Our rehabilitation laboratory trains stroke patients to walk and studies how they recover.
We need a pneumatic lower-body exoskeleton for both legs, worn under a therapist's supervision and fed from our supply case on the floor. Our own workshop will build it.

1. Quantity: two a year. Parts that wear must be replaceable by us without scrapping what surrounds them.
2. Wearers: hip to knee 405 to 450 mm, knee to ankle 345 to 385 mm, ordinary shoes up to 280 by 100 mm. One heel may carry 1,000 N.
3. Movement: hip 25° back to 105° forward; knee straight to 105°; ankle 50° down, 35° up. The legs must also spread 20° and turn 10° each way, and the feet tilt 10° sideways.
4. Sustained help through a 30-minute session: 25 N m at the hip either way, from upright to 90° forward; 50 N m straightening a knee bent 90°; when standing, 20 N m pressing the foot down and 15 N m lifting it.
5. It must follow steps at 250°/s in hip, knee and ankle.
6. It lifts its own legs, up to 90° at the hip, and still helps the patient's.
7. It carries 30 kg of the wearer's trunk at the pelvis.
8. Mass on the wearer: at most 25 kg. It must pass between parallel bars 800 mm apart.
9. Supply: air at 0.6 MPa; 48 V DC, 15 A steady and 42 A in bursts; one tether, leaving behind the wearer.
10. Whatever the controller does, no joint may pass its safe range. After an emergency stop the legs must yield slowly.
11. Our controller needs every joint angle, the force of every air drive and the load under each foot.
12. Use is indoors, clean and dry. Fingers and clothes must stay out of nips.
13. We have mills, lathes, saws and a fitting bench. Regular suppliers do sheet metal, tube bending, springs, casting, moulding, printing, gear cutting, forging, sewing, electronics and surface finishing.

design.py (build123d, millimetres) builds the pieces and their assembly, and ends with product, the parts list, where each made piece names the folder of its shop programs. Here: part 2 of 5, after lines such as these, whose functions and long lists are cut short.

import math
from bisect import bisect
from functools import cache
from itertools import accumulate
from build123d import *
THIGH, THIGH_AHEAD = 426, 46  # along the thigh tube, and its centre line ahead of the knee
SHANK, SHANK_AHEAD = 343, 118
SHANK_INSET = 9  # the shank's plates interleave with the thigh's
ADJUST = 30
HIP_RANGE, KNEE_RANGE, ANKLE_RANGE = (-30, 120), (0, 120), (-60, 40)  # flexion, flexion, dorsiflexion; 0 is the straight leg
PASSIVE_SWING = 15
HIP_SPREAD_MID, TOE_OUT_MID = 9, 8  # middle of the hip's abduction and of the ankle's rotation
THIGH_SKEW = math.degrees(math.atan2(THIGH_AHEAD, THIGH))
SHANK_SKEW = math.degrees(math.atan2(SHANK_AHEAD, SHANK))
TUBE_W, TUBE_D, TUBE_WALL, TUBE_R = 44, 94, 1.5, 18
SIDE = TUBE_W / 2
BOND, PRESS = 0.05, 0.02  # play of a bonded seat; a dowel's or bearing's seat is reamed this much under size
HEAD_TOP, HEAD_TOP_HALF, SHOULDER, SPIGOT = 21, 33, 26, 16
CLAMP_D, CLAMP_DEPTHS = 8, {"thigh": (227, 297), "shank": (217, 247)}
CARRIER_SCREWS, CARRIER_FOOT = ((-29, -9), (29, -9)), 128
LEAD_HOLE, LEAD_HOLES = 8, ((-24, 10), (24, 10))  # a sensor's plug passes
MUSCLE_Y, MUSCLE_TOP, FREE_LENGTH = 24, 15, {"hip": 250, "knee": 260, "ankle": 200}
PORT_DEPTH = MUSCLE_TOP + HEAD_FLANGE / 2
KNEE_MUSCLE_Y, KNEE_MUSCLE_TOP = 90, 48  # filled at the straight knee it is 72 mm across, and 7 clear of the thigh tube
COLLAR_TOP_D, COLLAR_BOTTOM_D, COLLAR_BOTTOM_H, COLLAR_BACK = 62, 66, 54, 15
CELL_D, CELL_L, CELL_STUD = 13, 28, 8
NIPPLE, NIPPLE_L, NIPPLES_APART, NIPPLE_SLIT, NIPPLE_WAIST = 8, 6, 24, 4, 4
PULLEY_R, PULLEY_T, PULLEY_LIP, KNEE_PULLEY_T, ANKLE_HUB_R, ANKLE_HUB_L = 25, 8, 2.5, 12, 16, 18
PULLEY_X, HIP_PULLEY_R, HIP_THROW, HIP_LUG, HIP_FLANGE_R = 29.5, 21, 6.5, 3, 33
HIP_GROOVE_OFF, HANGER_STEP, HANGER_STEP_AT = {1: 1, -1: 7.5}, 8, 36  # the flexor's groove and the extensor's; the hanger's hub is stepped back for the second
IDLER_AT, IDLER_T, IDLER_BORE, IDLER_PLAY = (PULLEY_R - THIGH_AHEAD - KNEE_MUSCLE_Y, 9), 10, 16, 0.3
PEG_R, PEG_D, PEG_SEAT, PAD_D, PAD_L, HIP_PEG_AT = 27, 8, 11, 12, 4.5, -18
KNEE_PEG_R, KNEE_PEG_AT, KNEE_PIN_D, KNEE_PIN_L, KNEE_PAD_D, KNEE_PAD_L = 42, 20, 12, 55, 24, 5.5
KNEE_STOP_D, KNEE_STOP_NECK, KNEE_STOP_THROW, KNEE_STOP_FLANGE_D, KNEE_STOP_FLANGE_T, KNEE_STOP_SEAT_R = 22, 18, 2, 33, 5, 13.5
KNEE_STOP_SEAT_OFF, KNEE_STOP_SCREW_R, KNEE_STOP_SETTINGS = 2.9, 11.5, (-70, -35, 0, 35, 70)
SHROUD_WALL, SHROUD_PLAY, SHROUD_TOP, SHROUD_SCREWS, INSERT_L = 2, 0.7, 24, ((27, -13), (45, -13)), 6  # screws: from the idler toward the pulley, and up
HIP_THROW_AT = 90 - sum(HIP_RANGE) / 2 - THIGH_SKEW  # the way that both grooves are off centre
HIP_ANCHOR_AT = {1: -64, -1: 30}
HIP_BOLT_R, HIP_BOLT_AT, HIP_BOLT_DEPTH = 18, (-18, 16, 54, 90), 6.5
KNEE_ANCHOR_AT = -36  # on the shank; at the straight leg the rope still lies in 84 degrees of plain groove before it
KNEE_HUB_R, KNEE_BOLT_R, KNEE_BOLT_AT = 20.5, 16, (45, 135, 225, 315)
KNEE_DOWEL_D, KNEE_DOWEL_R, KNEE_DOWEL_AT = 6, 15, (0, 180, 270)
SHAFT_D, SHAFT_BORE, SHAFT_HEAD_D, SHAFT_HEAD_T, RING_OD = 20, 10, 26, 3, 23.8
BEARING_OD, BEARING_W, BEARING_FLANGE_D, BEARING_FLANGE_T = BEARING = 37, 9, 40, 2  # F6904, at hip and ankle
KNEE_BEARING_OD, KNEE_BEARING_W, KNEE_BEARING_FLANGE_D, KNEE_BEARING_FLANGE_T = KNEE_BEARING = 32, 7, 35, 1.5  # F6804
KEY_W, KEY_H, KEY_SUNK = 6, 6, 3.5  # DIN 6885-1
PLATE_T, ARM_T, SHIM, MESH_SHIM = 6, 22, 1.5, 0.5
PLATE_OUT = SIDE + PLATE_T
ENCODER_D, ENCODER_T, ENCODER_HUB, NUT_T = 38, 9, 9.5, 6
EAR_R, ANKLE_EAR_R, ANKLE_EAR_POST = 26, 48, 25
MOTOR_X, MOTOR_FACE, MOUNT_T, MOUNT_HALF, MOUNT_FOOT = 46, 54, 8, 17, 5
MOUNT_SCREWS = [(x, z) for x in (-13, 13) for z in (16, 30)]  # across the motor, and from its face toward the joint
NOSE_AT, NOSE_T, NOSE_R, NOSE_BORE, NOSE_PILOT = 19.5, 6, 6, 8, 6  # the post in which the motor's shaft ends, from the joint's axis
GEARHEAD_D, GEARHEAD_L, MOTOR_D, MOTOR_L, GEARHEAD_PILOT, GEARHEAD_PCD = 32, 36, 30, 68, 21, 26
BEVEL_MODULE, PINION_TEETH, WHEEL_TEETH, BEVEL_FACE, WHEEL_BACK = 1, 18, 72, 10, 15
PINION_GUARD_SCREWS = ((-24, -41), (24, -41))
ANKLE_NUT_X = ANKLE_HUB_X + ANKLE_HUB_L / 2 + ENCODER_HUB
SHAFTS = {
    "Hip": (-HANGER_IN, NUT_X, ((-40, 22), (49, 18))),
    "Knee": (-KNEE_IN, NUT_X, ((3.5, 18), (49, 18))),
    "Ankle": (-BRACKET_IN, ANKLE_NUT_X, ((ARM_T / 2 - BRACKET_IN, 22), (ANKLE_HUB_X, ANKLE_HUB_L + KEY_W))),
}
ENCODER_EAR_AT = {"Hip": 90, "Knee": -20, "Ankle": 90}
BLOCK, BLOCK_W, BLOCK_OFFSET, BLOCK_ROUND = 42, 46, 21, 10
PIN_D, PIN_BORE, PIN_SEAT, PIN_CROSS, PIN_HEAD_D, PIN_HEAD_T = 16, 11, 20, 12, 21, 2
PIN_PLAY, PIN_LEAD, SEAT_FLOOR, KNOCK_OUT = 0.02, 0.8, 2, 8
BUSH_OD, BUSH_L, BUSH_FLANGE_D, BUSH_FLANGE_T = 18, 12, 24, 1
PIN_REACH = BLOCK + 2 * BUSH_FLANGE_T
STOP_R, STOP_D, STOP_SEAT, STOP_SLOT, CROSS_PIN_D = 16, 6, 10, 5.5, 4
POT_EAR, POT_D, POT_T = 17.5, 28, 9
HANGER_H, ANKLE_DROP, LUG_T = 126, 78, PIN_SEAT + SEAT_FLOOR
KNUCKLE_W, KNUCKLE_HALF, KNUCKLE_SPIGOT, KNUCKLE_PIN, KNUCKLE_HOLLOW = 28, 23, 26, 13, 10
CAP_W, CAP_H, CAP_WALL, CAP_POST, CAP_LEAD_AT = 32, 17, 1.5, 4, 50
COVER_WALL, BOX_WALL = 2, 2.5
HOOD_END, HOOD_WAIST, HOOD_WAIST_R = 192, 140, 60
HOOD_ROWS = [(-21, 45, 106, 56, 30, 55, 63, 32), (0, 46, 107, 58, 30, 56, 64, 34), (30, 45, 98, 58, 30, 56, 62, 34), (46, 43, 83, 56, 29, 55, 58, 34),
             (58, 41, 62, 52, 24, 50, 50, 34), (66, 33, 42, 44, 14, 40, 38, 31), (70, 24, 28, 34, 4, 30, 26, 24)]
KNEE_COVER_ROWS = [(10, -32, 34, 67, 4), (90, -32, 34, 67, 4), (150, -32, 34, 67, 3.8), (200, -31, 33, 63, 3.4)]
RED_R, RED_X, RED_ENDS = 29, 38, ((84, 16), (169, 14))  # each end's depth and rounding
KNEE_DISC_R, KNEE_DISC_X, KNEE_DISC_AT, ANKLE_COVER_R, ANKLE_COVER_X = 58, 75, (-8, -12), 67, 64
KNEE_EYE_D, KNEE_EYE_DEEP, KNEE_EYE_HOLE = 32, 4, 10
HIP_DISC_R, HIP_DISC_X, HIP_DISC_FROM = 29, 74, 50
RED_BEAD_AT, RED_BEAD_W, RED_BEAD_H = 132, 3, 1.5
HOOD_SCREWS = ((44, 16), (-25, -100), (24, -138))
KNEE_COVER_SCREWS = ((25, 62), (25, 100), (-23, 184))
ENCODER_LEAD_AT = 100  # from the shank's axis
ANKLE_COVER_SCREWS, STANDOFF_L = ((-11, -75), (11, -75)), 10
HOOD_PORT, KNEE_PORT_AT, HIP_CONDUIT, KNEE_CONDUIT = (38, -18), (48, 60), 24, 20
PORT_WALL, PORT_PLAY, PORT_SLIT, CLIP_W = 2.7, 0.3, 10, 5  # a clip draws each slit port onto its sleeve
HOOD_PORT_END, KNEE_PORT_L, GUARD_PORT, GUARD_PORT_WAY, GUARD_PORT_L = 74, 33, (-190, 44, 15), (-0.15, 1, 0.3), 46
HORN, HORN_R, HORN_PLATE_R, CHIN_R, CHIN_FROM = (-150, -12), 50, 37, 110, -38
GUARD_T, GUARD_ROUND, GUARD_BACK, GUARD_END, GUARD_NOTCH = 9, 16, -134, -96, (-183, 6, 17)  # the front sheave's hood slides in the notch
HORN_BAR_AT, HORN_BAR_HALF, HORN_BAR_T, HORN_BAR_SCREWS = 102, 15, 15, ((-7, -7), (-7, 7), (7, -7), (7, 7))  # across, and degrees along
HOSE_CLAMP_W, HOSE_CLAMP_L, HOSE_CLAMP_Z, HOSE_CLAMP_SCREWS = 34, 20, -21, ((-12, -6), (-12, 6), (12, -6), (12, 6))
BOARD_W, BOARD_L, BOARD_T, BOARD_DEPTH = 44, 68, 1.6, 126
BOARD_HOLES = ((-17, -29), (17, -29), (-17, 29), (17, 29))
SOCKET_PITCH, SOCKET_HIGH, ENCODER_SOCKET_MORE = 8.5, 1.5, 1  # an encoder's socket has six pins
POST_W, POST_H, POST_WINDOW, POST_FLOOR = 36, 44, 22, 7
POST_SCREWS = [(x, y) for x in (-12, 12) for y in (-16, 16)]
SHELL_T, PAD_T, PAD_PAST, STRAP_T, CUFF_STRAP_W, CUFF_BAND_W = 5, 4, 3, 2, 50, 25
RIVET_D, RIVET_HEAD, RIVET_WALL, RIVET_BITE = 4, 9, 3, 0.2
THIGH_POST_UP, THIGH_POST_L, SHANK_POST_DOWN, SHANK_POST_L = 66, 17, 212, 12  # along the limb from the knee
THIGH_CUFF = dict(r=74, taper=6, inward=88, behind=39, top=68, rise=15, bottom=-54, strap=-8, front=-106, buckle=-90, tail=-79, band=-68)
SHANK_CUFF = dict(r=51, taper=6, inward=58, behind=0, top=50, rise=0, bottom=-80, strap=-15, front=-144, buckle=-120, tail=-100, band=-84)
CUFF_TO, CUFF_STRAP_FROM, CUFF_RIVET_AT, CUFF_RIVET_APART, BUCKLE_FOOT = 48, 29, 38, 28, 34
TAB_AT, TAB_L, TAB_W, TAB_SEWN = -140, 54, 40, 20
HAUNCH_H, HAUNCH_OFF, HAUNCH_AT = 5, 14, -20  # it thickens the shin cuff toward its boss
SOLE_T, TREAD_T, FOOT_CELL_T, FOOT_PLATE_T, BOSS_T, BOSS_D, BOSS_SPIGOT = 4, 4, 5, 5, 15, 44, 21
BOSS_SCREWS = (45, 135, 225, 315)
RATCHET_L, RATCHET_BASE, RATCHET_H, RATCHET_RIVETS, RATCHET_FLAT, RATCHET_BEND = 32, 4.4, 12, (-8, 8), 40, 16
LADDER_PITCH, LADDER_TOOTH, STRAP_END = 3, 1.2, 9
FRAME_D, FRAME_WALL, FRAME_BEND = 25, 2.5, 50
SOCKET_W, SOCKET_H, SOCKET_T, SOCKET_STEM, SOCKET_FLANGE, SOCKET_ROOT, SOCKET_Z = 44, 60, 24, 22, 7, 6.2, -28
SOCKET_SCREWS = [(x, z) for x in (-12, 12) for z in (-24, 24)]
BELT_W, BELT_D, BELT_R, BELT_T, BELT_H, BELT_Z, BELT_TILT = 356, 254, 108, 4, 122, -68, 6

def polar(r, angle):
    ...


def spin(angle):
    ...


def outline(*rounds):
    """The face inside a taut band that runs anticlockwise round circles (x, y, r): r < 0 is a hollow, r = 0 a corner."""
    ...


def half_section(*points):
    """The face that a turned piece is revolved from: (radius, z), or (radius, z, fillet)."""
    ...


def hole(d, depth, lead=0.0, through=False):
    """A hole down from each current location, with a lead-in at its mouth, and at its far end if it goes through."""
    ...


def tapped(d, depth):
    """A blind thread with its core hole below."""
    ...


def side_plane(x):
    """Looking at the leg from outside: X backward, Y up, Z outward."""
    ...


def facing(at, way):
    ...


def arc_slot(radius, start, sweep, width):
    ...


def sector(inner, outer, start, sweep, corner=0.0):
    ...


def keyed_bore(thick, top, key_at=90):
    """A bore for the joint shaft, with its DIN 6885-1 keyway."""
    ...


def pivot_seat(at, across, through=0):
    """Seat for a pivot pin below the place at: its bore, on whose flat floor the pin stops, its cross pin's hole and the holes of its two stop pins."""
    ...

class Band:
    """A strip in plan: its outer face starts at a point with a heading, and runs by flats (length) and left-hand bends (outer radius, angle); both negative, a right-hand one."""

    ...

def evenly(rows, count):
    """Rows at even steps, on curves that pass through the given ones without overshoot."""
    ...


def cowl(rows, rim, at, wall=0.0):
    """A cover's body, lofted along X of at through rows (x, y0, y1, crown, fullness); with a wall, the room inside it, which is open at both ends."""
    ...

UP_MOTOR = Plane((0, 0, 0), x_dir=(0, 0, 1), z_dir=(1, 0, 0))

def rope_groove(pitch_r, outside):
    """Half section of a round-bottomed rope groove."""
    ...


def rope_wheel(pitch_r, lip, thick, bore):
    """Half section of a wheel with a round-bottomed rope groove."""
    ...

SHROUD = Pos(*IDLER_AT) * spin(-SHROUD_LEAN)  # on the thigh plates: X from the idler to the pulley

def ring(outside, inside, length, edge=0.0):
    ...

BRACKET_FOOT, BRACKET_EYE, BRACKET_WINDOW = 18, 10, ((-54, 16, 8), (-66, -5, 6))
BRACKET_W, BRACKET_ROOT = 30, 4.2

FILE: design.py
def make_muscle_bracket():
    """Clamped on the hip's head by the anchor screws; reaches forward to hang the knee muscle."""
    top, under = HEAD_TOP + BRACKET_FOOT, CELL_L - KNEE_MUSCLE_TOP
    with BuildPart() as bracket:
        profile = outline((HEAD_TOP_HALF, HEAD_TOP, 0), (HEAD_TOP_HALF - 3, top - 3, 3), (-50, top - 20, 20), (6 - KNEE_MUSCLE_Y, under + BRACKET_EYE + BRACKET_ROOT, -BRACKET_ROOT), (-KNEE_MUSCLE_Y - 6, under + BRACKET_EYE - 2, 2),
                          (-KNEE_MUSCLE_Y - 8, under, 0), (-62, under + 6, 6), (-HEAD_TOP_HALF, HEAD_TOP - BRACKET_ROOT, -BRACKET_ROOT))
        extrude(profile, BRACKET_W / 2, both=True)
        extrude(outline(*BRACKET_WINDOW), BRACKET_W / 2, both=True, mode=Mode.SUBTRACT)
        with Locations(*[facing((s * MUSCLE_Y, top, 0), (0, 1, 0)) for s in (-1, 1)], facing((-KNEE_MUSCLE_Y, under + BRACKET_EYE, 0), (0, 1, 0))):
            hole(6.6, BRACKET_FOOT)
    return bracket.part


# ---- Powered joints. Flat pieces lie in XY: X backward, Y up, Z along the joint's axis.

def joint_shaft(joint):
    head, nut, keys = SHAFTS[joint]
    r, end, far = SHAFT_D / 2, nut + NUT_T + 0.5, head - SHAFT_HEAD_T
    with BuildPart() as shaft:
        revolve(half_section((0, far), (SHAFT_HEAD_D / 2 - 0.5, far), (SHAFT_HEAD_D / 2, far + 0.5), (SHAFT_HEAD_D / 2, head), (r, head),
                             (r, nut - 2.5), (r - 0.8, nut - 2.5), (r - 0.8, nut - 0.5), (r, nut - 0.5), (r, end - 0.8), (r - 0.8, end), (0, end)), Axis.Z)
        with Locations((0, 0, end)):
            hole(SHAFT_BORE, end - far)
        for middle, length in keys:
            with BuildSketch(Plane((0, r, middle), x_dir=(0, 0, 1), z_dir=(0, 1, 0))):
                SlotOverall(length, KEY_W)
            extrude(amount=-KEY_SUNK, mode=Mode.SUBTRACT)
    return shaft.part


def make_hip_shaft():
    return joint_shaft("Hip")


def make_knee_shaft():
    return joint_shaft("Knee")


def make_ankle_shaft():
    return joint_shaft("Ankle")


HEAD_SPACER_L = TUBE_W - 2 * (BEARING_W - BEARING_FLANGE_T)
KNEE_SPACER_L = SIDE - KNEE_BEARING_FLANGE_T - KNEE_PULLEY_T / 2
HIP_SHIM_L = PLATE_OUT + ENCODER_T - ENCODER_HUB - SIDE - BEARING_FLANGE_T
KNEE_SHIM_L = SHANK_INSET - KNEE_BEARING_W + KNEE_BEARING_FLANGE_T


def make_shim_ring():
    return ring(RING_OD, SHAFT_D + 0.1, SHIM)


def make_knee_shim_ring():
    return ring(RING_OD, SHAFT_D + 0.1, KNEE_SHIM_L)


def make_hip_shim_ring():
    return ring(RING_OD, SHAFT_D + 0.1, HIP_SHIM_L)


def make_stop_pad():
    return ring(PAD_D, PEG_D, PAD_L)


def make_knee_stop_pad():
    return ring(KNEE_PAD_D, KNEE_STOP_NECK, KNEE_PAD_L)


KNEE_STOP_END, KNEE_STOP_SHOULDER = SIDE - 0.3, SIDE + PLATE_T / 2 - SHANK_INSET
KNEE_STOP_HOLES = [tuple(Vector(polar(-KNEE_STOP_SCREW_R, angle)) - Vector(KNEE_STOP_THROW, 0))[:2] for angle in KNEE_STOP_SETTINGS]


def make_knee_stop():
    """An eccentric on the stop pin. The shank's plate meets its pad 1.4 degrees before the end of travel, and its metal at the end.
    Its five screw holes shift the straight end by -2 to +3 degrees: more than the length settings turn the limb against the tubes."""
    flange = KNEE_STOP_FLANGE_T - SIDE
    with BuildPart() as stop:
        revolve(half_section((0, -SIDE), (KNEE_STOP_FLANGE_D / 2, -SIDE), (KNEE_STOP_FLANGE_D / 2, flange), (KNEE_STOP_D / 2, flange), (KNEE_STOP_D / 2, KNEE_STOP_SHOULDER),
                             (KNEE_STOP_NECK / 2, KNEE_STOP_SHOULDER), (KNEE_STOP_NECK / 2, KNEE_STOP_END - 0.4), (KNEE_STOP_NECK / 2 - 0.4, KNEE_STOP_END), (0, KNEE_STOP_END)), Axis.Z)
        with Locations(facing((-KNEE_STOP_THROW, 0, -SIDE), (0, 0, -1))):
            hole(KNEE_PIN_D + BOND, TUBE_W, 0.5)
        with Locations(*[(x, y, flange) for x, y in KNEE_STOP_HOLES]):
            hole(3, KNEE_STOP_FLANGE_T)
    return stop.part


def make_knee_spacer():
    return ring(RING_OD, SHAFT_D + 0.1, KNEE_SPACER_L, 0.3)


def make_head_spacer():
    return ring(RING_OD, SHAFT_D + 0.1, HEAD_SPACER_L, 0.3)


HIP_GROOVE_CENTRE = polar(HIP_THROW, HIP_THROW_AT)
HIP_NIPPLES = {k: tuple(Vector(HIP_GROOVE_CENTRE) + Vector(polar(HIP_PULLEY_R, at)))[:2] for k, at in HIP_ANCHOR_AT.items()}
ANKLE_NIPPLES = [polar(PULLEY_R, k * NIPPLES_APART / 2 - 90) for k in (-1, 1)]


def hip_peg_sweep():
    """The room that the hip's padded peg runs in, open to the pulley's rim."""
    start, sweep, rim = HIP_PEG_AT - THIGH_SKEW - HIP_RANGE[1], HIP_RANGE[1] - HIP_RANGE[0], HIP_FLANGE_R + 7
    inner, r = PEG_R - 4, PAD_D / 2 + 0.2
    ends = [outline((*polar(inner, a), r), (*polar(rim, a), r)) for a in (start, start + sweep)]
    return [*ends, sector(inner - r, rim, start, sweep)]


@cache
def make_left_hip_pulley():
    """Screwed to the hanger. Each rope has an eccentric groove, whose arm grows from 15 mm to 27 as its muscle shortens and weakens, so that the torque
    stays level over half of the range. The deep grooves keep the slack ropes and hide their nips. The two ends of its lug are the hip's hard stops."""
    h, recess = PULLEY_T / 2, BEARING_FLANGE_D / 2 + 1
    back, top = -h - HANGER_STEP, h + HIP_LUG
    with BuildPart() as pulley:
        revolve(half_section((0, back), (HIP_FLANGE_R, back), (HIP_FLANGE_R, top), (recess, top), (recess, h), (0, h)), Axis.Z)
        with Locations(*[(*HIP_GROOVE_CENTRE, -off) for off in HIP_GROOVE_OFF.values()]):
            add(Solid.revolve(rope_groove(HIP_PULLEY_R, HIP_FLANGE_R + 2 * HIP_THROW), 360, Axis.Z), mode=Mode.SUBTRACT)
        keyed_bore(h - back, h)
        with BuildSketch(Plane.XY.offset(NIPPLE_L - h)):
            add(hip_peg_sweep())
        extrude(amount=PULLEY_T, mode=Mode.SUBTRACT)
        for k, (x, y) in HIP_NIPPLES.items():  # each nipple goes in from the face beside its groove, and its rope through a slit
            with Locations(facing((x, y, k * PULLEY_T - HIP_GROOVE_OFF[k]), (0, 0, k))):
                hole(NIPPLE + 0.1, PULLEY_T + NIPPLE_L / 2)
            extrude(Pos(0, 0, -HIP_GROOVE_OFF[k]) * outline((x, y, NIPPLE_SLIT / 2), (2 * x, 2 * y, NIPPLE_SLIT / 2)), PULLEY_T, dir=(0, 0, k), mode=Mode.SUBTRACT)
        with Locations(*[facing((*polar(HIP_BOLT_R, angle), back), (0, 0, -1)) for angle in HIP_BOLT_AT]):
            tapped(5, HIP_BOLT_DEPTH)
    return pulley.part


def make_right_hip_pulley():
    return mirror(make_left_hip_pulley(), Plane.YZ)


def make_ankle_pulley():
    top = ANKLE_HUB_L - PULLEY_T / 2
    with BuildPart() as pulley:
        revolve(rope_wheel(PULLEY_R, PULLEY_LIP, PULLEY_T, SHAFT_BORE), Axis.Z)
        Cylinder(ANKLE_HUB_R, top, align=(Align.CENTER, Align.CENTER, Align.MIN))
        keyed_bore(ANKLE_HUB_L, top)
        with Locations(*[(x, y, PULLEY_T / 2) for x, y in ANKLE_NIPPLES]):
            hole(NIPPLE + 0.1, PULLEY_T)
    return pulley.part


KNEE_HUB_TOP = SIDE - SHANK_INSET
KNEE_BOLTS, KNEE_DOWELS = [polar(KNEE_BOLT_R, a) for a in KNEE_BOLT_AT], [polar(KNEE_DOWEL_R, a) for a in KNEE_DOWEL_AT]


def make_knee_pulley():
    """Its hub is screwed and dowelled to the shank's outer plate. The groove is unbroken up to the rope's one anchor."""
    h = KNEE_PULLEY_T / 2
    with BuildPart() as pulley:
        revolve(rope_wheel(PULLEY_R, PULLEY_LIP, KNEE_PULLEY_T, SHAFT_BORE), Axis.Z)
        Cylinder(KNEE_HUB_R, KNEE_HUB_TOP, align=(Align.CENTER, Align.CENTER, Align.MIN))
        keyed_bore(KNEE_HUB_TOP + h, KNEE_HUB_TOP)
        with Locations(*[(x, y, KNEE_HUB_TOP) for x, y in KNEE_BOLTS]):
            hole(4.5, KNEE_HUB_TOP + h)
        with Locations(*[(x, y, KNEE_HUB_TOP) for x, y in KNEE_DOWELS]):
            hole(KNEE_DOWEL_D - PRESS, KNEE_HUB_TOP + h)
        with Locations((0, PULLEY_R, h)):
            hole(NIPPLE + 0.1, KNEE_PULLEY_T)
    return pulley.part


def plate(profile, thick, windows=(), holes=(), slot=None, key_at=None):
    """A flat piece about z = 0: holes are (diameter, places); slot is the two ends of a length-setting slot."""
    with BuildPart() as flat:
        with BuildSketch():
            add(profile)
            for window in windows:
                add(window, mode=Mode.SUBTRACT)
            if slot:
                add(outline(*((*end, CLAMP_D / 2 + 0.05) for end in slot)), mode=Mode.SUBTRACT)
        extrude(amount=thick / 2, both=True)
        for d, places in holes:
            with Locations(*[(x, y, thick / 2) for x, y in places]):
                hole(d, thick, 0.5 * (SHAFT_D <= d < KNEE_BEARING_OD and places == [(0, 0)]), through=True)
        if key_at is not None:
            keyed_bore(thick, thick / 2, key_at)
    return flat.part


THIGH_SLOT = [(-THIGH_AHEAD, THIGH - depth + k * ADJUST) for k, depth in zip((1, -1), CLAMP_DEPTHS["thigh"])]
SHANK_SLOT = [(-SHANK_AHEAD, depth - SHANK - k * ADJUST) for k, depth in zip((1, -1), CLAMP_DEPTHS["shank"])]
TUBES_AT = lambda knee: knee + SHANK_SKEW + THIGH_SKEW  # the angle between the two tubes
KNEE_PEG = polar(KNEE_PEG_R, KNEE_PEG_AT)
KNEE_MOUNT_SCREWS = [(x, MOTOR_FACE - z) for x, z in MOUNT_SCREWS]
HIP_MOUNT_SCREWS = [(x, z - MOTOR_FACE) for x, z in MOUNT_SCREWS]
THIGH_POST = spin(THIGH_SKEW) * Pos(-THIGH_CUFF["behind"], THIGH_POST_UP)
SHANK_POST = spin(-SHANK_SKEW) * Pos(0, -SHANK_POST_DOWN)
on_plate = lambda place, points: [tuple((place * Pos(*point)).position)[:2] for point in points]
THIGH_FRONT = ((*THIGH_SLOT[0], 13), (-80, 35, -8), (*IDLER_AT, 13))  # it passes behind the front sheave, and under it when the thigh is set short
IDLER_WINDOW = ((-42, 14, 12), (-80, 11, 6))


def make_thigh_inner_plate():
    guard = on_plate(SHROUD, SHROUD_SCREWS)
    profile = outline((0, 0, 23), (*KNEE_PEG, 12), (-12, 35, -8), *THIGH_FRONT, (*guard[0], 6))
    holes = [(KNEE_BEARING_OD - PRESS, [(0, 0)]), (KNEE_PIN_D - PRESS, [KNEE_PEG, IDLER_AT]), (5, on_plate(THIGH_POST, POST_SCREWS)),
             (3.2, [*guard, polar(KNEE_PEG_R - KNEE_STOP_SCREW_R, KNEE_PEG_AT)])]
    return plate(profile, PLATE_T, [outline(*IDLER_WINDOW)], holes, THIGH_SLOT)


def make_thigh_outer_plate():
    """Its hub closes the back of the knee cover's disc."""
    low, mid, high = KNEE_COVER_SCREWS
    profile = outline((0, 0, 33), (*KNEE_PEG, 12), (*mid, 6), *THIGH_FRONT)
    windows = [outline(*IDLER_WINDOW), outline((-16, 54, 6), (12, 54, 6), (12, 100, 6), (-19, 160, 6)), outline((-44, 48, 12), (-46, 72, 10))]
    holes = [(KNEE_BEARING_OD - PRESS, [(0, 0)]), (KNEE_PIN_D - PRESS, [KNEE_PEG, IDLER_AT]), (4, [polar(EAR_R, ENCODER_EAR_AT["Knee"]), *KNEE_MOUNT_SCREWS]), (3, [low, mid, high])]
    return plate(profile, PLATE_T, windows, holes, THIGH_SLOT)


GUARD_FRONT = HORN[0] - HORN_R
HORN_BAR_END, GUARD_SCREW = on_plate(Pos(*HORN), [polar(HORN_R - GUARD_T - HORN_BAR_T + 5, HORN_BAR_AT), polar(26, 230)])
SHANK_NECK, SHANK_CROWN = (*SHANK_SLOT[0], 13), (0, 11, 24)


def make_shank_outer_plate():
    """It arches over the shank's two sheaves. The two hollows beside its hub are the knee's hard stops, at the straight leg and at full flexion."""
    straight, bent = (KNEE_PEG_AT - TUBES_AT(end) for end in KNEE_RANGE)
    middle = KNEE_PEG_R + KNEE_STOP_THROW / 2
    seat = lambda angle, way: (*on_plate(spin(angle), [(middle, way * KNEE_STOP_SEAT_OFF)])[0], -KNEE_STOP_SEAT_R)
    arches = [(-SHANK_AHEAD + y, -3, -8) for y in (-34, 34, 57)]
    profile = outline((0, 0, 23), seat(straight, -1), (*polar(50, straight + 24), 8), SHANK_CROWN, (HORN[0], HORN[1] + HORN_PLATE_R - 14, 14), (HORN_BAR_END[0] - 3, HORN_BAR_END[1] - 3.5, 9), arches[0], SHANK_NECK, *arches[1:],
                      (*polar(50, bent - 24), 8), seat(bent, 1))
    hub = spin(KNEE_ANCHOR_AT - 90)
    holes = [(SHAFT_D, [(0, 0)]), (4, on_plate(hub, KNEE_BOLTS)), (KNEE_DOWEL_D - PRESS, on_plate(hub, KNEE_DOWELS)), (3.2, [HORN_BAR_END])]
    return plate(profile, PLATE_T, [], holes, SHANK_SLOT)


def make_shank_inner_plate():
    """It sweeps forward from the knee and down the tube. A slim bar behind its long slot stays the shin cuff."""
    screws = on_plate(SHANK_POST, POST_SCREWS)
    profile = outline((0, 0, 18), (*HORN, HORN_PLATE_R), (-161, -81, -30), SHANK_NECK, *((*screws[k], 7) for k in (0, 2, 3)), (-36, -58, -44))
    return plate(profile, PLATE_T, [outline((-98, -66, 7), (-82, -150, 12))], [(SHAFT_D, [(0, 0)]), (3.2, [HORN_BAR_END]), (3, [GUARD_SCREW]), (5, screws)], SHANK_SLOT)


def make_hip_carrier():
    """Lies on the outside of the thigh's head: carries the hip motor and the upper cover."""
    top, side, foot = HOOD_SCREWS
    half = lambda s: [(s * PINION_GUARD_SCREWS[1][0], PINION_GUARD_SCREWS[1][1], 6), (s * MUSCLE_Y, -PORT_DEPTH - 0.5, -5.6), (s * CARRIER_SCREWS[1][0], CARRIER_SCREWS[1][1], 5), (s * MUSCLE_Y, LEAD_HOLES[1][1], 9)]
    profile = outline((*top, 6), (0, EAR_R, 6), *half(-1)[::-1], (*side, 6), (0, -CARRIER_FOOT, 7), (*foot, 6), *half(1)[:-1])
    windows = [outline((-15, -56, 6), (-12, -98, 6), (15, -120, 6), (15, -56, 6))]
    holes = [(BEARING_FLANGE_D + 1, [(0, 0)]), (PEG_D + 0.1, [(-PEG_R, 0), (PEG_R, 0)]), (4.5, CARRIER_SCREWS), (LEAD_HOLE, LEAD_HOLES), (4, [polar(EAR_R, ENCODER_EAR_AT["Hip"]), *HIP_MOUNT_SCREWS]),
             (3, [*HOOD_SCREWS, *PINION_GUARD_SCREWS]), (3.8, [(0, -CARRIER_FOOT)])]
    return plate(profile, PLATE_T, windows, holes)


MOUNT_HOLE, MOUNT_UNDER, MOUNT_L = 4.1, PLATE_OUT - MOTOR_X, MOTOR_FACE - NOSE_AT
GEARHEAD_SCREWS = [polar(GEARHEAD_PCD / 2, a) for a in (45, 135, 225, 315)]


def make_motor_mount():
    """Z along the motor, from the gearhead's face toward the joint; Y outward. Its face suits a 32 mm planetary gearhead, and its post takes three quarters of the tooth force."""
    deck = MOUNT_UNDER + MOUNT_FOOT
    with BuildPart() as mount:
        extrude(outline((MOUNT_HALF, MOUNT_UNDER, 0), (0, 0, MOUNT_HALF), (-MOUNT_HALF, MOUNT_UNDER, 0)), MOUNT_T)
        half = lambda s: [(s * MOUNT_HALF, MOUNT_UNDER, 0), (s * MOUNT_HALF, deck, 0), (s * (NOSE_R + 3.1), deck + 3.1, -3.1)]
        extrude(outline(*half(1), (0, 0, NOSE_R), *half(-1)[::-1]), MOUNT_L)
        with Locations((0, deck, MOUNT_T)):
            Box(2 * MOUNT_HALF, 2 * MOUNT_HALF, MOUNT_L - MOUNT_T - NOSE_T, align=(Align.CENTER, Align.MIN, Align.MIN), mode=Mode.SUBTRACT)
        with Locations((0, 0, MOUNT_L)):
            hole(NOSE_BORE - PRESS, NOSE_T, 0.25)
        with Locations(facing((0, 0, 0), (0, 0, -1))):
            hole(GEARHEAD_PILOT, MOUNT_T, 0.3)
            with Locations(*GEARHEAD_SCREWS):
                hole(3.2, MOUNT_T)
        with Locations(*[facing((x, deck, z), (0, 1, 0)) for x, z in MOUNT_SCREWS]):
            hole(MOUNT_HOLE, MOUNT_FOOT)
    return mount.part


def make_pinion_guard():
    """A bridge over the hip's pinion, which keeps fingers and leads out of the mesh. Its walls step down under the bevel wheel."""
    low, w, half = MOUNT_T - MOTOR_FACE + 0.5, BOX_WALL, MOUNT_HALF + 0.5
    with BuildPart() as guard:
        wall = outline((low, 0, 0), (-27, 0, 0), (-27, 22, 0), (-38, 22, 0), (-38, 34, 0), (low, 34, 0))
        extrude(Plane.YZ * wall, half + w, both=True)
        extrude(outline(*((*at, 4.5) for at in PINION_GUARD_SCREWS)), w)
        Box(2 * half, 2 * MOTOR_FACE, 2 * (34 - w), mode=Mode.SUBTRACT)
        with Locations(*[(x, y, w) for x, y in PINION_GUARD_SCREWS]):
            hole(3.4, w)
    return guard.part


# ---- Passive joints

HANGER_PIVOT = Location(Plane((0, HANGER_H, 0), x_dir=(0, 0, 1), z_dir=(0, 1, 0)))
BRACKET_PIVOT = Location(Plane((PIN_REACH / 2, -ANKLE_DROP, 0), x_dir=(0, 0, 1), z_dir=(-1, 0, 0)))


@cache
def make_left_hip_hanger():
    bolts = [polar(HIP_BOLT_R, a) for a in HIP_BOLT_AT]
    with BuildPart() as hanger:
        # The hollow behind the hub lets the extensor's nipple out of the pulley
        profile = outline((0, 0, 23), (27, 19, -9), (11, 52, 11), (19, HANGER_H - 3, 3), (-19, HANGER_H - 3, 3))
        add(plate(profile, ARM_T, [outline((0, 60, 15), (0, HANGER_H - 42, 15))], [(5.5, bolts)], key_at=90))
        with Locations((0, HANGER_STEP_AT, ARM_T / 2)):
            Box(HANGER_H, HANGER_H, HANGER_STEP, align=(Align.CENTER, Align.MAX, Align.MAX), mode=Mode.SUBTRACT)
        pivot_seat(HANGER_PIVOT, ARM_T)
    return hanger.part


def make_right_hip_hanger():
    return mirror(make_left_hip_hanger(), Plane.YZ)


def make_ankle_bracket():
    """Reaches from the ankle's shaft round the back of the cross block; its two hollows are the ankle's hard stops."""
    face, back, low = PIN_REACH / 2, PIN_REACH / 2 + LUG_T, -ANKLE_DROP - STOP_R - 6
    front, rear = ((*polar(PEG_R, peg + end + SHANK_SKEW), -PAD_D / 2 - 0.2) for peg, end in ((180, ANKLE_RANGE[1]), (0, ANKLE_RANGE[0])))
    with BuildPart() as bracket:
        profile = outline((0, 0, 18), front, (-4, -32, 6), (face - 9, -47, -9), (face + 1, low + 1, 1), (back - 10, low + 10, 10), (back - 26, -53, 26), rear)
        add(plate(profile, ARM_T, key_at=90))
        pivot_seat(BRACKET_PIVOT, ARM_T, LUG_T)
    return bracket.part


def block_pivots(hand):
    """The two pivots of a cross block, upright and fore-aft: Z from the driven piece to the potentiometer, Y toward a stop pin."""
    x, reach = hand * BLOCK_OFFSET / 2, PIN_REACH / 2
    return Pos(-x, 0, -reach), Location(Plane((x, reach, 0), x_dir=(1, 0, 0), z_dir=(0, -1, 0)))


def pivot_bore(pivot):
    """The bore for a pivot's two bushes, the threads for its potentiometer and the slots for its stop pins."""
    with Locations(pivot * Pos(0, 0, BUSH_FLANGE_T + BLOCK)):
        hole(BUSH_OD - PRESS, BLOCK, 0.5, through=True)
        with Locations((0, -POT_EAR), (0, POT_EAR)):
            tapped(3, 7)
    over = math.degrees(0.1 / STOP_R)
    for middle in (90, -90):
        slot = arc_slot(STOP_R, middle - PASSIVE_SWING + over, 2 * (PASSIVE_SWING - over), STOP_D + 0.2)
        extrude(pivot * slot, BUSH_FLANGE_T + STOP_SLOT, dir=Plane(pivot).z_dir, mode=Mode.SUBTRACT)


def cross_block(hand):
    with BuildPart() as block:
        Box(BLOCK_W, BLOCK, BLOCK)
        for axis, side in ((Axis.Z, -hand), (Axis.Y, hand)):  # each end is rounded about its own pivot
            fillet([edge for edge in block.edges().filter_by(axis) if side * edge.center().X > BLOCK_W / 2 - 0.01], BLOCK_ROUND)
        for pivot in block_pivots(hand):
            pivot_bore(pivot)
    return block.part


def make_cross_block_a():
    return cross_block(1)


def make_cross_block_b():
    return cross_block(-1)


KNUCKLE_PIVOT = Pos(0, 0, -PIN_REACH / 2)


def make_hip_knuckle():
    """One is bonded and pinned into each end of a pelvis tube: the hanger turns in the front one, and the rear one swings on the frame socket's pin."""
    r, half = KNUCKLE_W / 2, KNUCKLE_HALF
    with BuildPart() as knuckle:
        extrude(outline((0, r - half, r), (r, half, 0), (-r, half, 0)), BLOCK / 2, both=True)
        with Locations(facing((0, half, 0), (0, 1, 0))):
            Cylinder(FRAME_D / 2 - FRAME_WALL - BOND, KNUCKLE_SPIGOT, align=(Align.CENTER, Align.CENTER, Align.MIN))
        chamfer(knuckle.edges().group_by(Axis.Y)[-1], 0.8)
        with Locations(facing((0, half + KNUCKLE_SPIGOT, 0), (0, 1, 0))):
            hole(KNUCKLE_HOLLOW, KNUCKLE_SPIGOT)
        with Locations(facing((r, half + KNUCKLE_PIN, 0), (1, 0, 0))):
            hole(5 - PRESS, KNUCKLE_W)
        pivot_bore(KNUCKLE_PIVOT)
    return knuckle.part


def make_knuckle_cap():
    """The hanger's rounded top: a dome over the potentiometer, under the same two screws."""
    def dome(wall):
        with BuildPart(mode=Mode.PRIVATE) as body:
            with BuildSketch():
                SlotOverall(2 * (KNUCKLE_HALF + 1 - wall), CAP_W - 2 * wall, rotation=90)
            extrude(amount=CAP_H - wall)
            fillet(body.edges().group_by(Axis.Z)[-1], CAP_H - POT_T + 2 - wall)
        return body.part

    outside, room, ears = dome(0), dome(CAP_WALL), [(0, s * POT_EAR) for s in (-1, 1)]
    with BuildPart() as cap:
        add(outside)
        add(room - [Solid.make_box(CAP_W, 8, CAP_H, Plane((-CAP_W / 2, s * (POT_D / 2 + 4.2) - 4, 2))) for s in (-1, 1)], mode=Mode.SUBTRACT)
        with Locations(*[(x, y, CAP_H) for x, y in ears]):
            hole(3.4, CAP_H)
        for x, y in ears:
            extrude(Pos(0, 0, 2 + CAP_POST) * outline((x, y, 3.6), (x, 2 * y, 3.6)), CAP_H, dir=(0, 0, 1), mode=Mode.SUBTRACT)
        with Locations(*[spin(angle) for angle in (CAP_LEAD_AT, 180 - CAP_LEAD_AT)]):
            Box(CAP_W, 3.5, POT_T + 4, align=(Align.MIN, Align.CENTER, Align.CENTER), mode=Mode.SUBTRACT)  # for the leads, on either hip
    return cap.part

def make_pivot_pin():
    """Slides to the floor of its seat, is turned by its flat until the cross holes meet, and takes a spring pin. The flat then turns the potentiometer."""
    r, top = (PIN_D - PIN_PLAY) / 2, PIN_REACH + 0.1
    with BuildPart() as pin:
        revolve(half_section((0, -PIN_SEAT), (r - PIN_LEAD, -PIN_SEAT), (r, PIN_LEAD - PIN_SEAT), (r, top), (PIN_HEAD_D / 2, top), (PIN_HEAD_D / 2, top + PIN_HEAD_T),
                             (3, top + PIN_HEAD_T), (3, top + 6.6), (2.6, top + 7), (0, top + 7)), Axis.Z)
        with Locations(facing((0, 0, -PIN_SEAT), (0, 0, -1))):
            hole(PIN_BORE, PIN_SEAT + PIN_REACH - 4)
        with Locations((2, 0, top + PIN_HEAD_T)):
            Box(2, 8, 6, align=(Align.MIN, Align.CENTER, Align.MIN), mode=Mode.SUBTRACT)
        with Locations(facing((PIN_D / 2, 0, -PIN_CROSS), (1, 0, 0))):
            hole(CROSS_PIN_D, PIN_D)
    return pin.part


def make_foot_boss():
    """Its spigot goes through the foot plate."""
    r, spigot, end = BOSS_D / 2, BOSS_SPIGOT / 2 - 0.1, -PIN_SEAT - SEAT_FLOOR
    with BuildPart() as boss:
        revolve(half_section((0, 0), (r - 0.5, 0), (r, -0.5), (r, 0.5 - BOSS_T), (r - 0.5, -BOSS_T), (spigot, -BOSS_T), (spigot, end + 0.5), (spigot - 0.5, end), (0, end)), Axis.Z)
        pivot_seat(Location(), BOSS_D, -end)
        with Locations(*[polar(STOP_R, a) for a in BOSS_SCREWS]):
            hole(5, BOSS_T)
    return boss.part


SOCKET_BASE = Pos(0, -SOCKET_T, 0) * Rot(BELT_TILT, 0, 0)  # on the back plate, which leans with the belt
SOCKET_SEAT = Rot(0, -HIP_SPREAD_MID, 0) * Location(Plane((0, 0, 0), x_dir=(0, 0, 1), z_dir=(0, 1, 0)))
SOCKET_SCREW_PLACES = [SOCKET_BASE * facing((x, SOCKET_FLANGE, z), (0, 1, 0)) for x, z in SOCKET_SCREWS]


@cache
def make_left_frame_socket():
    """Screwed to the back plate; holds the hip's abduction pin level, behind the wearer's own joint. Origin on the pin's seat."""
    on_base = lambda y, z, r=0: (*tuple((SOCKET_BASE * Pos(0, y, z)).position)[1:], r)
    lean, root = math.radians(BELT_TILT), SOCKET_STEM / 2 + SOCKET_ROOT
    half = lambda s: [(0, s * SOCKET_STEM / 2, 0), ((SOCKET_FLANGE + SOCKET_ROOT) / math.cos(lean) - SOCKET_T - s * root * math.tan(lean), s * root, -SOCKET_ROOT),
                      on_base(SOCKET_FLANGE - 1, s * (SOCKET_H / 2 - 1), 1), on_base(0, s * SOCKET_H / 2)]
    with BuildPart() as socket:
        extrude(side_plane(0) * outline(*half(1), *half(-1)[::-1]), SOCKET_W / 2, both=True)
        pivot_seat(SOCKET_SEAT, SOCKET_STEM + SOCKET_ROOT)
        with Locations(*SOCKET_SCREW_PLACES):
            hole(5.5, SOCKET_FLANGE)
    return socket.part


def make_right_frame_socket():
    return mirror(make_left_frame_socket(), Plane.YZ)


# ---- Covers, printed in nylon and painted

def cover_posts(places, foot, limit):
    """Posts that reach from a cover's skin down to its screws."""
    return [Solid.make_cylinder(4.5, 60, Plane(side_plane(foot) * Pos(*at))) & limit for at in places]


def cover_disc(r, start, face, corner, wall=0.0):
    """A round boss on a joint's axis; with a wall, the room inside it."""
    return Solid.revolve(side_plane(0) * half_section((0, start - 2 * wall), (r - wall, start - 2 * wall), (r - wall, face - wall, corner - wall), (0, face - wall)), 360, Axis.X)


def port_outside(conduit):
    return conduit + 2 * (PORT_PLAY + PORT_WALL)


def sleeve_port(mouth, conduit, depth):
    """Bores a port for a corrugated sleeve, and slits its mouth for the clip."""
    with Locations(mouth):
        hole(conduit + 2 * PORT_PLAY, depth, 0.8)
        Box(port_outside(conduit) + 0.2, 1.5, 2 * PORT_SLIT, mode=Mode.SUBTRACT)


def screw_wells(places, foot):
    with Locations(*[side_plane(foot + 60) * Pos(*at) for at in places]):
        hole(3.4, 60)
        hole(6.2, 57)


HOOD_MOUTH = facing((HOOD_PORT[0], HOOD_PORT_END, HOOD_PORT[1]), (0, 1, 0))


def hood(wall=0.0):
    """The hip cover's body, lofted outward through teardrops; with a wall, the room inside it."""
    rows, sections = evenly(HOOD_ROWS, 12), []
    for k, (x, *sizes) in enumerate(rows):
        before, after = rows[max(k - 1, 0)], rows[min(k + 1, len(rows) - 1)]
        slopes = [(a - b) / (after[0] - before[0]) for a, b in zip(before[1:], after[1:])]
        top, front, back, low_front, low_back, nose, rear = (size - wall * (math.hypot(1, slope) - slope) for size, slope in zip(sizes, slopes))
        end, waist = -HOOD_END - wall, HOOD_WAIST_R + wall
        drop = outline((-low_front, end, 0), (low_back, end, 0), (back - rear, top - rear, rear), (nose - front, top - nose, nose), (-low_front - waist, -HOOD_WAIST, -waist))
        sections.append(side_plane(x - wall) * drop.outer_wire())
    return Solid.make_loft(sections)


@cache
def make_left_hip_cover():
    """A low dome over the hip and the muscle bracket that runs on down over the hip motor."""
    with BuildPart() as cover:
        add(hood())
        add(cover_disc(HIP_DISC_R, HIP_DISC_FROM, HIP_DISC_X, 4))
        add(Solid.make_cylinder(port_outside(HIP_CONDUIT) / 2, 30, Plane(HOOD_MOUTH * Pos(0, 0, -30))))
        add(hood(COVER_WALL), mode=Mode.SUBTRACT)
        add(cover_disc(HIP_DISC_R, HIP_DISC_FROM, HIP_DISC_X, 4, COVER_WALL), mode=Mode.SUBTRACT)
        add(cover_posts(HOOD_SCREWS, PLATE_OUT, hood(COVER_WALL / 2)))
        edge = outline((-40, -220, 0), (SIDE + 0.5, -220, 0), (SIDE + 0.5 - 14, -KNEE_MUSCLE_TOP + 8 - 14, 14), (-40, -KNEE_MUSCLE_TOP + 8, 0))
        extrude(Plane.XZ * edge, 120, both=True, mode=Mode.SUBTRACT)
        with Locations((0, -KNEE_MUSCLE_Y, 8 - KNEE_MUSCLE_TOP)):
            hole(COLLAR_TOP_D + 6, 120)
        sleeve_port(HOOD_MOUTH, HIP_CONDUIT, 30)
        screw_wells(HOOD_SCREWS, PLATE_OUT)
    return cover.part


def make_right_hip_cover():
    return mirror(make_left_hip_cover(), Plane.YZ)


KNEE_PORT = Plane((KNEE_PORT_AT[0], -20, KNEE_PORT_AT[1]), z_dir=(0.1, -1, -0.2))
KNEE_MOUTH = Location(KNEE_PORT) * Pos(0, 0, KNEE_PORT_L)


@cache
def make_left_knee_cover():
    """A long cowl over the knee motor, which ends in a domed disc over the bevel wheel. Origin on the knee's axis, z up the motor."""
    back, r, centre = PLATE_OUT + 1, KNEE_DISC_R, Pos(0, *KNEE_DISC_AT)
    skin = lambda wall: cowl(KNEE_COVER_ROWS, PLATE_OUT + 0.5, UP_MOTOR, wall)
    disc = lambda wall: centre * Solid.revolve(side_plane(0) * half_section((0, back + wall), (r - wall, back + wall, 6 - wall), (r - wall, KNEE_DISC_X - 9 - wall, 20 - wall),
                                                                           (25, KNEE_DISC_X - wall, 40), (0, KNEE_DISC_X - wall)), 360, Axis.X)
    with BuildPart() as cover:
        add(skin(0))
        add(disc(0))
        add(Solid.make_cylinder(port_outside(KNEE_CONDUIT) / 2, KNEE_PORT_L, KNEE_PORT))
        add(skin(COVER_WALL), mode=Mode.SUBTRACT)
        add(disc(COVER_WALL), mode=Mode.SUBTRACT)
        with Locations(side_plane(back + COVER_WALL + 1)):
            hole(BEVEL_MODULE * WHEEL_TEETH + 5, 2 * COVER_WALL)  # the bevel wheel passes
        add(cover_posts(KNEE_COVER_SCREWS, PLATE_OUT, skin(COVER_WALL / 2)))
        with Locations(centre * side_plane(KNEE_DISC_X)):
            Cylinder(KNEE_EYE_D / 2 + COVER_WALL, KNEE_EYE_DEEP + COVER_WALL, align=(Align.CENTER, Align.CENTER, Align.MAX))
            hole(KNEE_EYE_D, KNEE_EYE_DEEP, 1)
            hole(KNEE_EYE_HOLE, KNEE_EYE_DEEP + COVER_WALL)
        sleeve_port(KNEE_MOUTH, KNEE_CONDUIT, KNEE_PORT_L)
        screw_wells(KNEE_COVER_SCREWS, PLATE_OUT)
    return cover.part


def make_right_knee_cover():
    return mirror(make_left_knee_cover(), Plane.YZ)


STANDOFF_TOP = SIDE - TUBE_WALL + STANDOFF_L


def make_ankle_cover():
    """A dished drum over the ankle's pulley and encoder, in the link's coordinates."""
    r, rim, w = ANKLE_COVER_R, SIDE + 0.5, COVER_WALL
    drum = lambda wall: Solid.revolve(side_plane(0) * half_section((0, rim - wall), (r - wall, rim - wall), (r - wall, ANKLE_COVER_X - 6 - wall, 14 - wall), (24, ANKLE_COVER_X - wall, 60), (0, ANKLE_COVER_X - wall)), 360, Axis.X)
    (left, z), (right, _) = ANKLE_COVER_SCREWS
    with BuildPart() as cover:
        add(drum(0))
        extrude(side_plane(STANDOFF_TOP) * outline((left, z, 7), (right, z, 7), (26, -50, 7), (-26, -50, 7)), 9)
        add(drum(w), mode=Mode.SUBTRACT)
        with Locations(*[(rim, s * (PULLEY_R + 6), 10 - r) for s in (-1, 1)]):
            Box(2 * (PULLEY_X + 3.5 - rim), 7, 20, mode=Mode.SUBTRACT)
        with Locations((rim, 0, -r)):
            Box(2 * (STANDOFF_TOP - rim), 36, 14, mode=Mode.SUBTRACT)
        with Locations(*[side_plane(ANKLE_NUT_X - 7) * spin(s * ENCODER_LEAD_AT - 90) * facing((r + 2, 0, 0), (1, 0, 0)) for s in (-1, 1)]):
            hole(LEAD_HOLE, 14)
        screw_wells(ANKLE_COVER_SCREWS, STANDOFF_TOP)
    return cover.part


def red_body(wall):
    """A round-backed barrel along the shank's tube; with a wall, the room inside it."""
    r, base, ((low, _), (high, _)) = RED_R - wall, SIDE + 0.3 - wall, RED_ENDS
    with BuildPart(mode=Mode.PRIVATE) as body:
        extrude(Pos(0, 0, wall - high) * outline((base, -r, 0), (RED_X, 0, r), (base, r, 0)), high - low - 2 * wall)
        for end, (_, rounding) in zip((-1, 0), RED_ENDS):
            fillet(body.faces().sort_by(Axis.Z)[end].edges().sort_by(Axis.X)[1:], rounding - wall)
    return body.part


def make_board_housing():
    """The red housing over the shank's sensor board. The outer plate's tip slides in under the board when the shank is set short."""
    posts, foot, bead = [(y, z - BOARD_DEPTH) for y, z in BOARD_HOLES[2:]], STANDOFF_TOP + BOARD_T, RED_R + RED_BEAD_H
    outside, middle, room = (red_body(wall) for wall in (0, COVER_WALL / 2, COVER_WALL))
    with BuildPart() as housing:
        add(outside)
        extrude(Pos(0, 0, -RED_BEAD_AT) * outline((SIDE + 0.3, -bead, 0), (RED_X, 0, bead), (SIDE + 0.3, bead, 0)), RED_BEAD_W / 2, both=True)
        add(room, mode=Mode.SUBTRACT)
        add([Solid.make_cylinder(4.2, 40, Plane(side_plane(foot) * Pos(*at))) & middle for at in posts])
        with Locations((SIDE, 0, -RED_ENDS[1][0])):
            Box(2 * (foot + 4 - SIDE), 16, 10, mode=Mode.SUBTRACT)
            Box(2 * PLATE_T + 1, 32, 10, mode=Mode.SUBTRACT)
        with Locations(*[(SIDE, s * RED_R, -BOARD_DEPTH) for s in (-1, 1)]):
            Box(2 * (foot + 4 - SIDE), 12, 5 * SOCKET_PITCH, mode=Mode.SUBTRACT)
        screw_wells(posts, foot)
    return housing.part


def make_sensor_board():
    with BuildPart() as board:
        Box(BOARD_W, BOARD_L, BOARD_T, align=(Align.CENTER, Align.CENTER, Align.MIN))
        with Locations(*[(x, y, BOARD_T) for x, y in BOARD_HOLES]):
            hole(3.2, BOARD_T)
    return board.part


CLAMPED_TUBES = GUARD_FRONT + GUARD_T + 3
GUARD_MOUTH = facing(GUARD_PORT, GUARD_PORT_WAY)
HORN_BAR_PLACES = [Pos(*HORN, across) * spin(HORN_BAR_AT + along) * facing((HORN_R, 0, 0), (1, 0, 0)) for across, along in HORN_BAR_SCREWS]


def nose(wall):
    """The knee guard's body; with a wall, the room inside it."""
    top, chin = HORN[1] + HORN_R - wall, (GUARD_FRONT + CHIN_R, CHIN_FROM)
    with BuildPart(mode=Mode.PRIVATE) as body:
        extrude(outline((0, top, 0), (*HORN, HORN_R - wall), (*chin, CHIN_R - wall), (0, CHIN_FROM - CHIN_R + wall, 0)), PLATE_OUT + COVER_WALL - wall, both=True)
        fillet([edge for edge in body.edges().filter_by(Plane.XY) if edge.center().X < -1], GUARD_ROUND - wall)
    return body.part


@cache
def make_left_knee_guard():
    """The shank's rounded horn: a shell over both plates and the tube's end. The harness loop ends in its socket."""
    outside, room, (notch_front, notch_top, notch_from) = nose(0), nose(COVER_WALL), GUARD_NOTCH
    with BuildPart() as guard:
        add(outside)
        with Locations(GUARD_MOUTH):
            Cylinder(port_outside(KNEE_CONDUIT) / 2, GUARD_PORT_L, align=(Align.CENTER, Align.CENTER, Align.MAX))
        add(room, mode=Mode.SUBTRACT)
        extrude(outline((*HORN, HORN_PLATE_R + 0.5), (0, HORN[1] - HORN_PLATE_R - 0.5, 0), (*SHANK_CROWN[:2], SHANK_CROWN[2] + 0.5)), PLATE_OUT, both=True, mode=Mode.SUBTRACT)
        extrude(Pos(*HORN) * sector(HORN_R - GUARD_T, HORN_R - 1, HORN_BAR_AT - HORN_BAR_HALF, 2 * HORN_BAR_HALF), 12, both=True)
        with Locations((GUARD_FRONT + 1, HOSE_CLAMP_Z)):
            Box(GUARD_T - 1, HOSE_CLAMP_L, HOSE_CLAMP_W, align=(Align.MIN, Align.CENTER, Align.CENTER))
        kept = outline((GUARD_BACK, 2 * HORN_R, 0), (2 * HORN[0], 2 * HORN_R, 0), (2 * HORN[0], GUARD_END, 0), (GUARD_BACK - 24, GUARD_END + 12, 12), (GUARD_BACK - 60, CHIN_FROM, 60))
        extrude(kept, TUBE_W, both=True, mode=Mode.INTERSECT)
        notch = outline((notch_front + 8, notch_top - 8, 8), (notch_front, GUARD_END - 1, 0), (0, GUARD_END - 1, 0), (0, notch_top, 0))
        extrude(Pos(0, 0, notch_from) * notch, SIDE, mode=Mode.SUBTRACT)
        sleeve_port(GUARD_MOUTH, KNEE_CONDUIT, 16)
        with Locations(GUARD_MOUTH):
            hole(KNEE_CONDUIT - 3, GUARD_PORT_L)
        with Locations(*[facing((*at, s * (PLATE_OUT + COVER_WALL)), (0, 0, s)) for at, s in ((HORN_BAR_END, 1), (HORN_BAR_END, -1), (GUARD_SCREW, -1))]):
            hole(3.4, COVER_WALL + 1)
        with Locations(*HORN_BAR_PLACES, *[facing((GUARD_FRONT, HOSE_CLAMP_Z + up, across), (-1, 0, 0)) for across, up in HOSE_CLAMP_SCREWS]):
            hole(3.2, GUARD_T + 0.5)
    return guard.part


def make_right_knee_guard():
    return mirror(make_left_knee_guard(), Plane.YZ)


def make_horn_bar():
    """Ties the shank's plates together; the knee guard's upper end is screwed down on it."""
    top = HORN_R - GUARD_T
    with BuildPart() as bar:
        with BuildSketch():
            with Locations(HORN):
                add(sector(top - HORN_BAR_T, top, HORN_BAR_AT - HORN_BAR_HALF, 2 * HORN_BAR_HALF))
        extrude(amount=SIDE, both=True)
        with Locations(*[facing((*HORN_BAR_END, s * SIDE), (0, 0, s)) for s in (-1, 1)]):
            hole(2.3, 9)
        with Locations(*HORN_BAR_PLACES):
            hole(2.3, GUARD_T + 9)
    return bar.part


def make_hose_clamp():
    """Drawn against the back of the knee guard, it pinches the shank's two air tubes by 0.4 mm, and guides its cable."""
    with BuildPart() as clamp:
        Box(HOSE_CLAMP_W, HOSE_CLAMP_L, 9, align=(Align.CENTER, Align.CENTER, Align.MAX))
        with Locations((0, 0, 0)):
            Box(16, HOSE_CLAMP_L, 2 * 5.6, mode=Mode.SUBTRACT)
        with Locations(*HOSE_CLAMP_SCREWS):
            hole(2.3, 9)
    return clamp.part


# ---- Cuffs. Origin on the limb's axis at the height of the post, +x toward the post.

def cuff_post(length):
    with BuildPart() as post:
        with BuildSketch():
            RectangleRounded(POST_W, POST_H, 6)
            RectangleRounded(POST_W - 8, POST_WINDOW, 6, mode=Mode.SUBTRACT)
        extrude(amount=length)
        with Locations(*[(x, y, length) for x, y in POST_SCREWS]):
            hole(5.5, length)
    return post.part


def make_thigh_cuff_post():
    return cuff_post(THIGH_POST_L)


def make_shank_cuff_post():
    return cuff_post(SHANK_POST_L)


def rivet_holes(places):
    """Through a wall from its outside, with the rivet's head sunk in its inside."""
    with Locations(*places):
        hole(RIVET_D + 0.2, RIVET_WALL)
    with Locations(*[place * Pos(0, 0, -RIVET_WALL) for place in places]):
        hole(RIVET_HEAD + 1, 4)


def on_cuff(size, angle, z):
    """On a shell's outer face: X round the limb, Y up the taper, Z out of the shell."""
    return spin(angle) * Pos(size["r"] + z * math.tan(math.radians(size["taper"])), 0, z) * Rot(0, size["taper"], 0) * side_plane(0)


def strap_rivets(size):
    return [on_cuff(size, CUFF_RIVET_AT, size["strap"]) * Pos(0, s * CUFF_RIVET_APART / 2) for s in (-1, 1)]


def cuff_layer(size, under, over, start, end, low, high, corner, rise=0):
    """Part of a cone between two heights above the shell's outer face, two angles round the limb and two places up the taper."""
    top = high + size["r"] * bool(rise)
    section = on_cuff(size, start, 0) * Face(Wire.make_polygon([(0, low, under), (0, low, over), (0, top, over), (0, top, under)]))
    with BuildPart(mode=Mode.PRIVATE) as layer:
        add(Solid.revolve(section, end - start, Axis.Z))
        if rise:
            split(bisect_by=Plane(Pos(0, 0, high) * Rot(0, -rise, 0)), keep=Keep.BOTTOM)
        fillet(layer.edges().sort_by(SortBy.LENGTH)[:4], corner)
    return layer.part


def cuff_shell(size, haunch=False):
    inward, behind, deep = size["inward"], size["behind"], size["inward"] - size["r"] / 2
    wing = cuff_layer(size, -SHELL_T, 0, size["front"], CUFF_TO, size["bottom"], size["top"], 10, size["rise"])

    def cone(over, past):
        ends = [(on_cuff(size, 0, 0) * Pos(0, along, over)).position for along in (size["bottom"] - past, size["top"] + past)]
        return spin(180) * Solid.revolve(half_section((0, ends[0].Z), *((end.X, end.Z) for end in ends), (0, ends[1].Z)), 360, Axis.Z)

    with BuildPart() as shell:
        with BuildSketch(Plane(side_plane(inward))):
            with Locations((-behind, 0)):
                RectangleRounded(POST_W + 4, POST_H + 6, 8)
        extrude(amount=-deep)
        if haunch:
            add(Pos(*polar(HAUNCH_OFF, HAUNCH_AT)) * cone(HAUNCH_H - HAUNCH_OFF, -8))
            with BuildSketch(Plane(side_plane(inward))):
                RectangleRounded(POST_W + 1, POST_H + 1, 6.5)
            extrude(amount=HAUNCH_H, mode=Mode.SUBTRACT)
        add(cone(-SHELL_T / 2, 0), mode=Mode.SUBTRACT)
        add(wing)
        with Locations(*[facing((inward - deep, y - behind, z), (-1, 0, 0)) for y, z in POST_SCREWS]):
            hole(5.5, deep)
            hole(10.5, deep - POST_FLOOR)
        rivet_holes([on_cuff(size, size["buckle"], size["strap"]) * Pos(0, s * BUCKLE_FOOT) for s in (-1, 1)] + strap_rivets(size))
    return shell.part


@cache
def make_left_thigh_cuff():
    return cuff_shell(THIGH_CUFF)


def make_right_thigh_cuff():
    return mirror(make_left_thigh_cuff(), Plane.YZ)


@cache
def make_left_shank_cuff():
    return cuff_shell(SHANK_CUFF, haunch=True)


def make_right_shank_cuff():
    return mirror(make_left_shank_cuff(), Plane.YZ)


def cuff_pad(size):
    """Lines the shell, and stands a little past its edges."""
    past = math.degrees(PAD_PAST / size["r"])
    layer = cuff_layer(size, -SHELL_T - PAD_T, -SHELL_T, size["front"] - past, CUFF_TO + past, size["bottom"] - PAD_PAST, size["top"] + PAD_PAST, 12, size["rise"])
    with BuildPart() as pad:
        thicken(layer.faces().sort_by(SortBy.AREA)[-1], -PAD_T)
    return pad.part


@cache
def make_left_thigh_pad():
    return cuff_pad(THIGH_CUFF)


def make_right_thigh_pad():
    return mirror(make_left_thigh_pad(), Plane.YZ)


@cache
def make_left_shank_pad():
    return cuff_pad(SHANK_CUFF)


def make_right_shank_pad():
    return mirror(make_left_shank_pad(), Plane.YZ)


def cuff_strap(size):
    """Riveted to the shell's rear edge, it goes round the limb and through the cam buckle on the shell's front. It is cut on a curve, and so lies flat on the taper."""
    band = cuff_layer(size, 0, STRAP_T, CUFF_STRAP_FROM, 360 + size["tail"], size["strap"] - CUFF_STRAP_W / 2, size["strap"] + CUFF_STRAP_W / 2, 5)
    with BuildPart() as strap:
        add(band)
        with Locations(*[place * Pos(0, 0, STRAP_T + 1) for place in strap_rivets(size)]):
            hole(RIVET_D, STRAP_T + 2)
    return strap.part


@cache
def make_left_thigh_strap():
    return cuff_strap(THIGH_CUFF)


def make_right_thigh_strap():
    return mirror(make_left_thigh_strap(), Plane.YZ)


@cache
def make_left_shank_strap():
    return cuff_strap(SHANK_CUFF)


def make_right_shank_strap():
    return mirror(make_left_shank_strap(), Plane.YZ)


def cuff_band(size):
    """Hook tape up the shell's front, drawn about +x. On a slimmer limb the strap's longer tail is pressed onto it."""
    half = math.degrees(CUFF_BAND_W / 2 / size["r"])
    top = size["top"] + polar(size["r"], size["band"] - half)[0] * math.tan(math.radians(size["rise"]))
    return cuff_layer(size, 0, STRAP_T, -half, half, size["bottom"], top, 2)


def make_thigh_cuff_band():
    return cuff_band(THIGH_CUFF)


def make_shank_cuff_band():
    return cuff_band(SHANK_CUFF)


def strap_tab(r, **_):
    """Sewn on a thigh strap, it stands off between the legs; the wearer draws the strap round by it."""
    outer = r + 2 * STRAP_T
    start = Vector(polar(outer, TAB_AT)) - Vector(polar(TAB_L, TAB_AT + 90))
    return Band((start.X, start.Y), TAB_AT + 90, [TAB_L, (outer, TAB_SEWN), 4], STRAP_T, TAB_W, 3)


def ratchet_seat(half, high, bend, slope, **_):
    """A foot loop's flat under its buckle: its length, the radius of the bends beside it, how far they rise from the ladder's side, and the top that is left."""
    if not slope:
        return 2 * (half - bend), bend, bend, 0
    rise = RATCHET_BEND + RATCHET_FLAT * math.sin(math.radians(slope))
    return RATCHET_FLAT, RATCHET_BEND, rise, 2 * half - bend - RATCHET_BEND - RATCHET_FLAT * math.cos(math.radians(slope))


def foot_strap(half, high, bend, wide, rivets, slope, **_):
    """From its rivets on one rail over the shoe; the buckle is riveted on its last flat."""
    t, (flat, round_, _, top) = STRAP_T, ratchet_seat(half, high, bend, slope)
    path = [STRAP_END + high - bend, (bend + t, 90), *([top, (round_ + t, slope)] if slope else []), flat]
    holes = [*((0, STRAP_END, z, RIVET_D) for z in rivets), *((len(path) - 1, RATCHET_L / 2 + 1 + x, 0, RIVET_D) for x in RATCHET_RIVETS)]
    return Band((half + t, -STRAP_END), 90, path, t, wide, 6, holes)
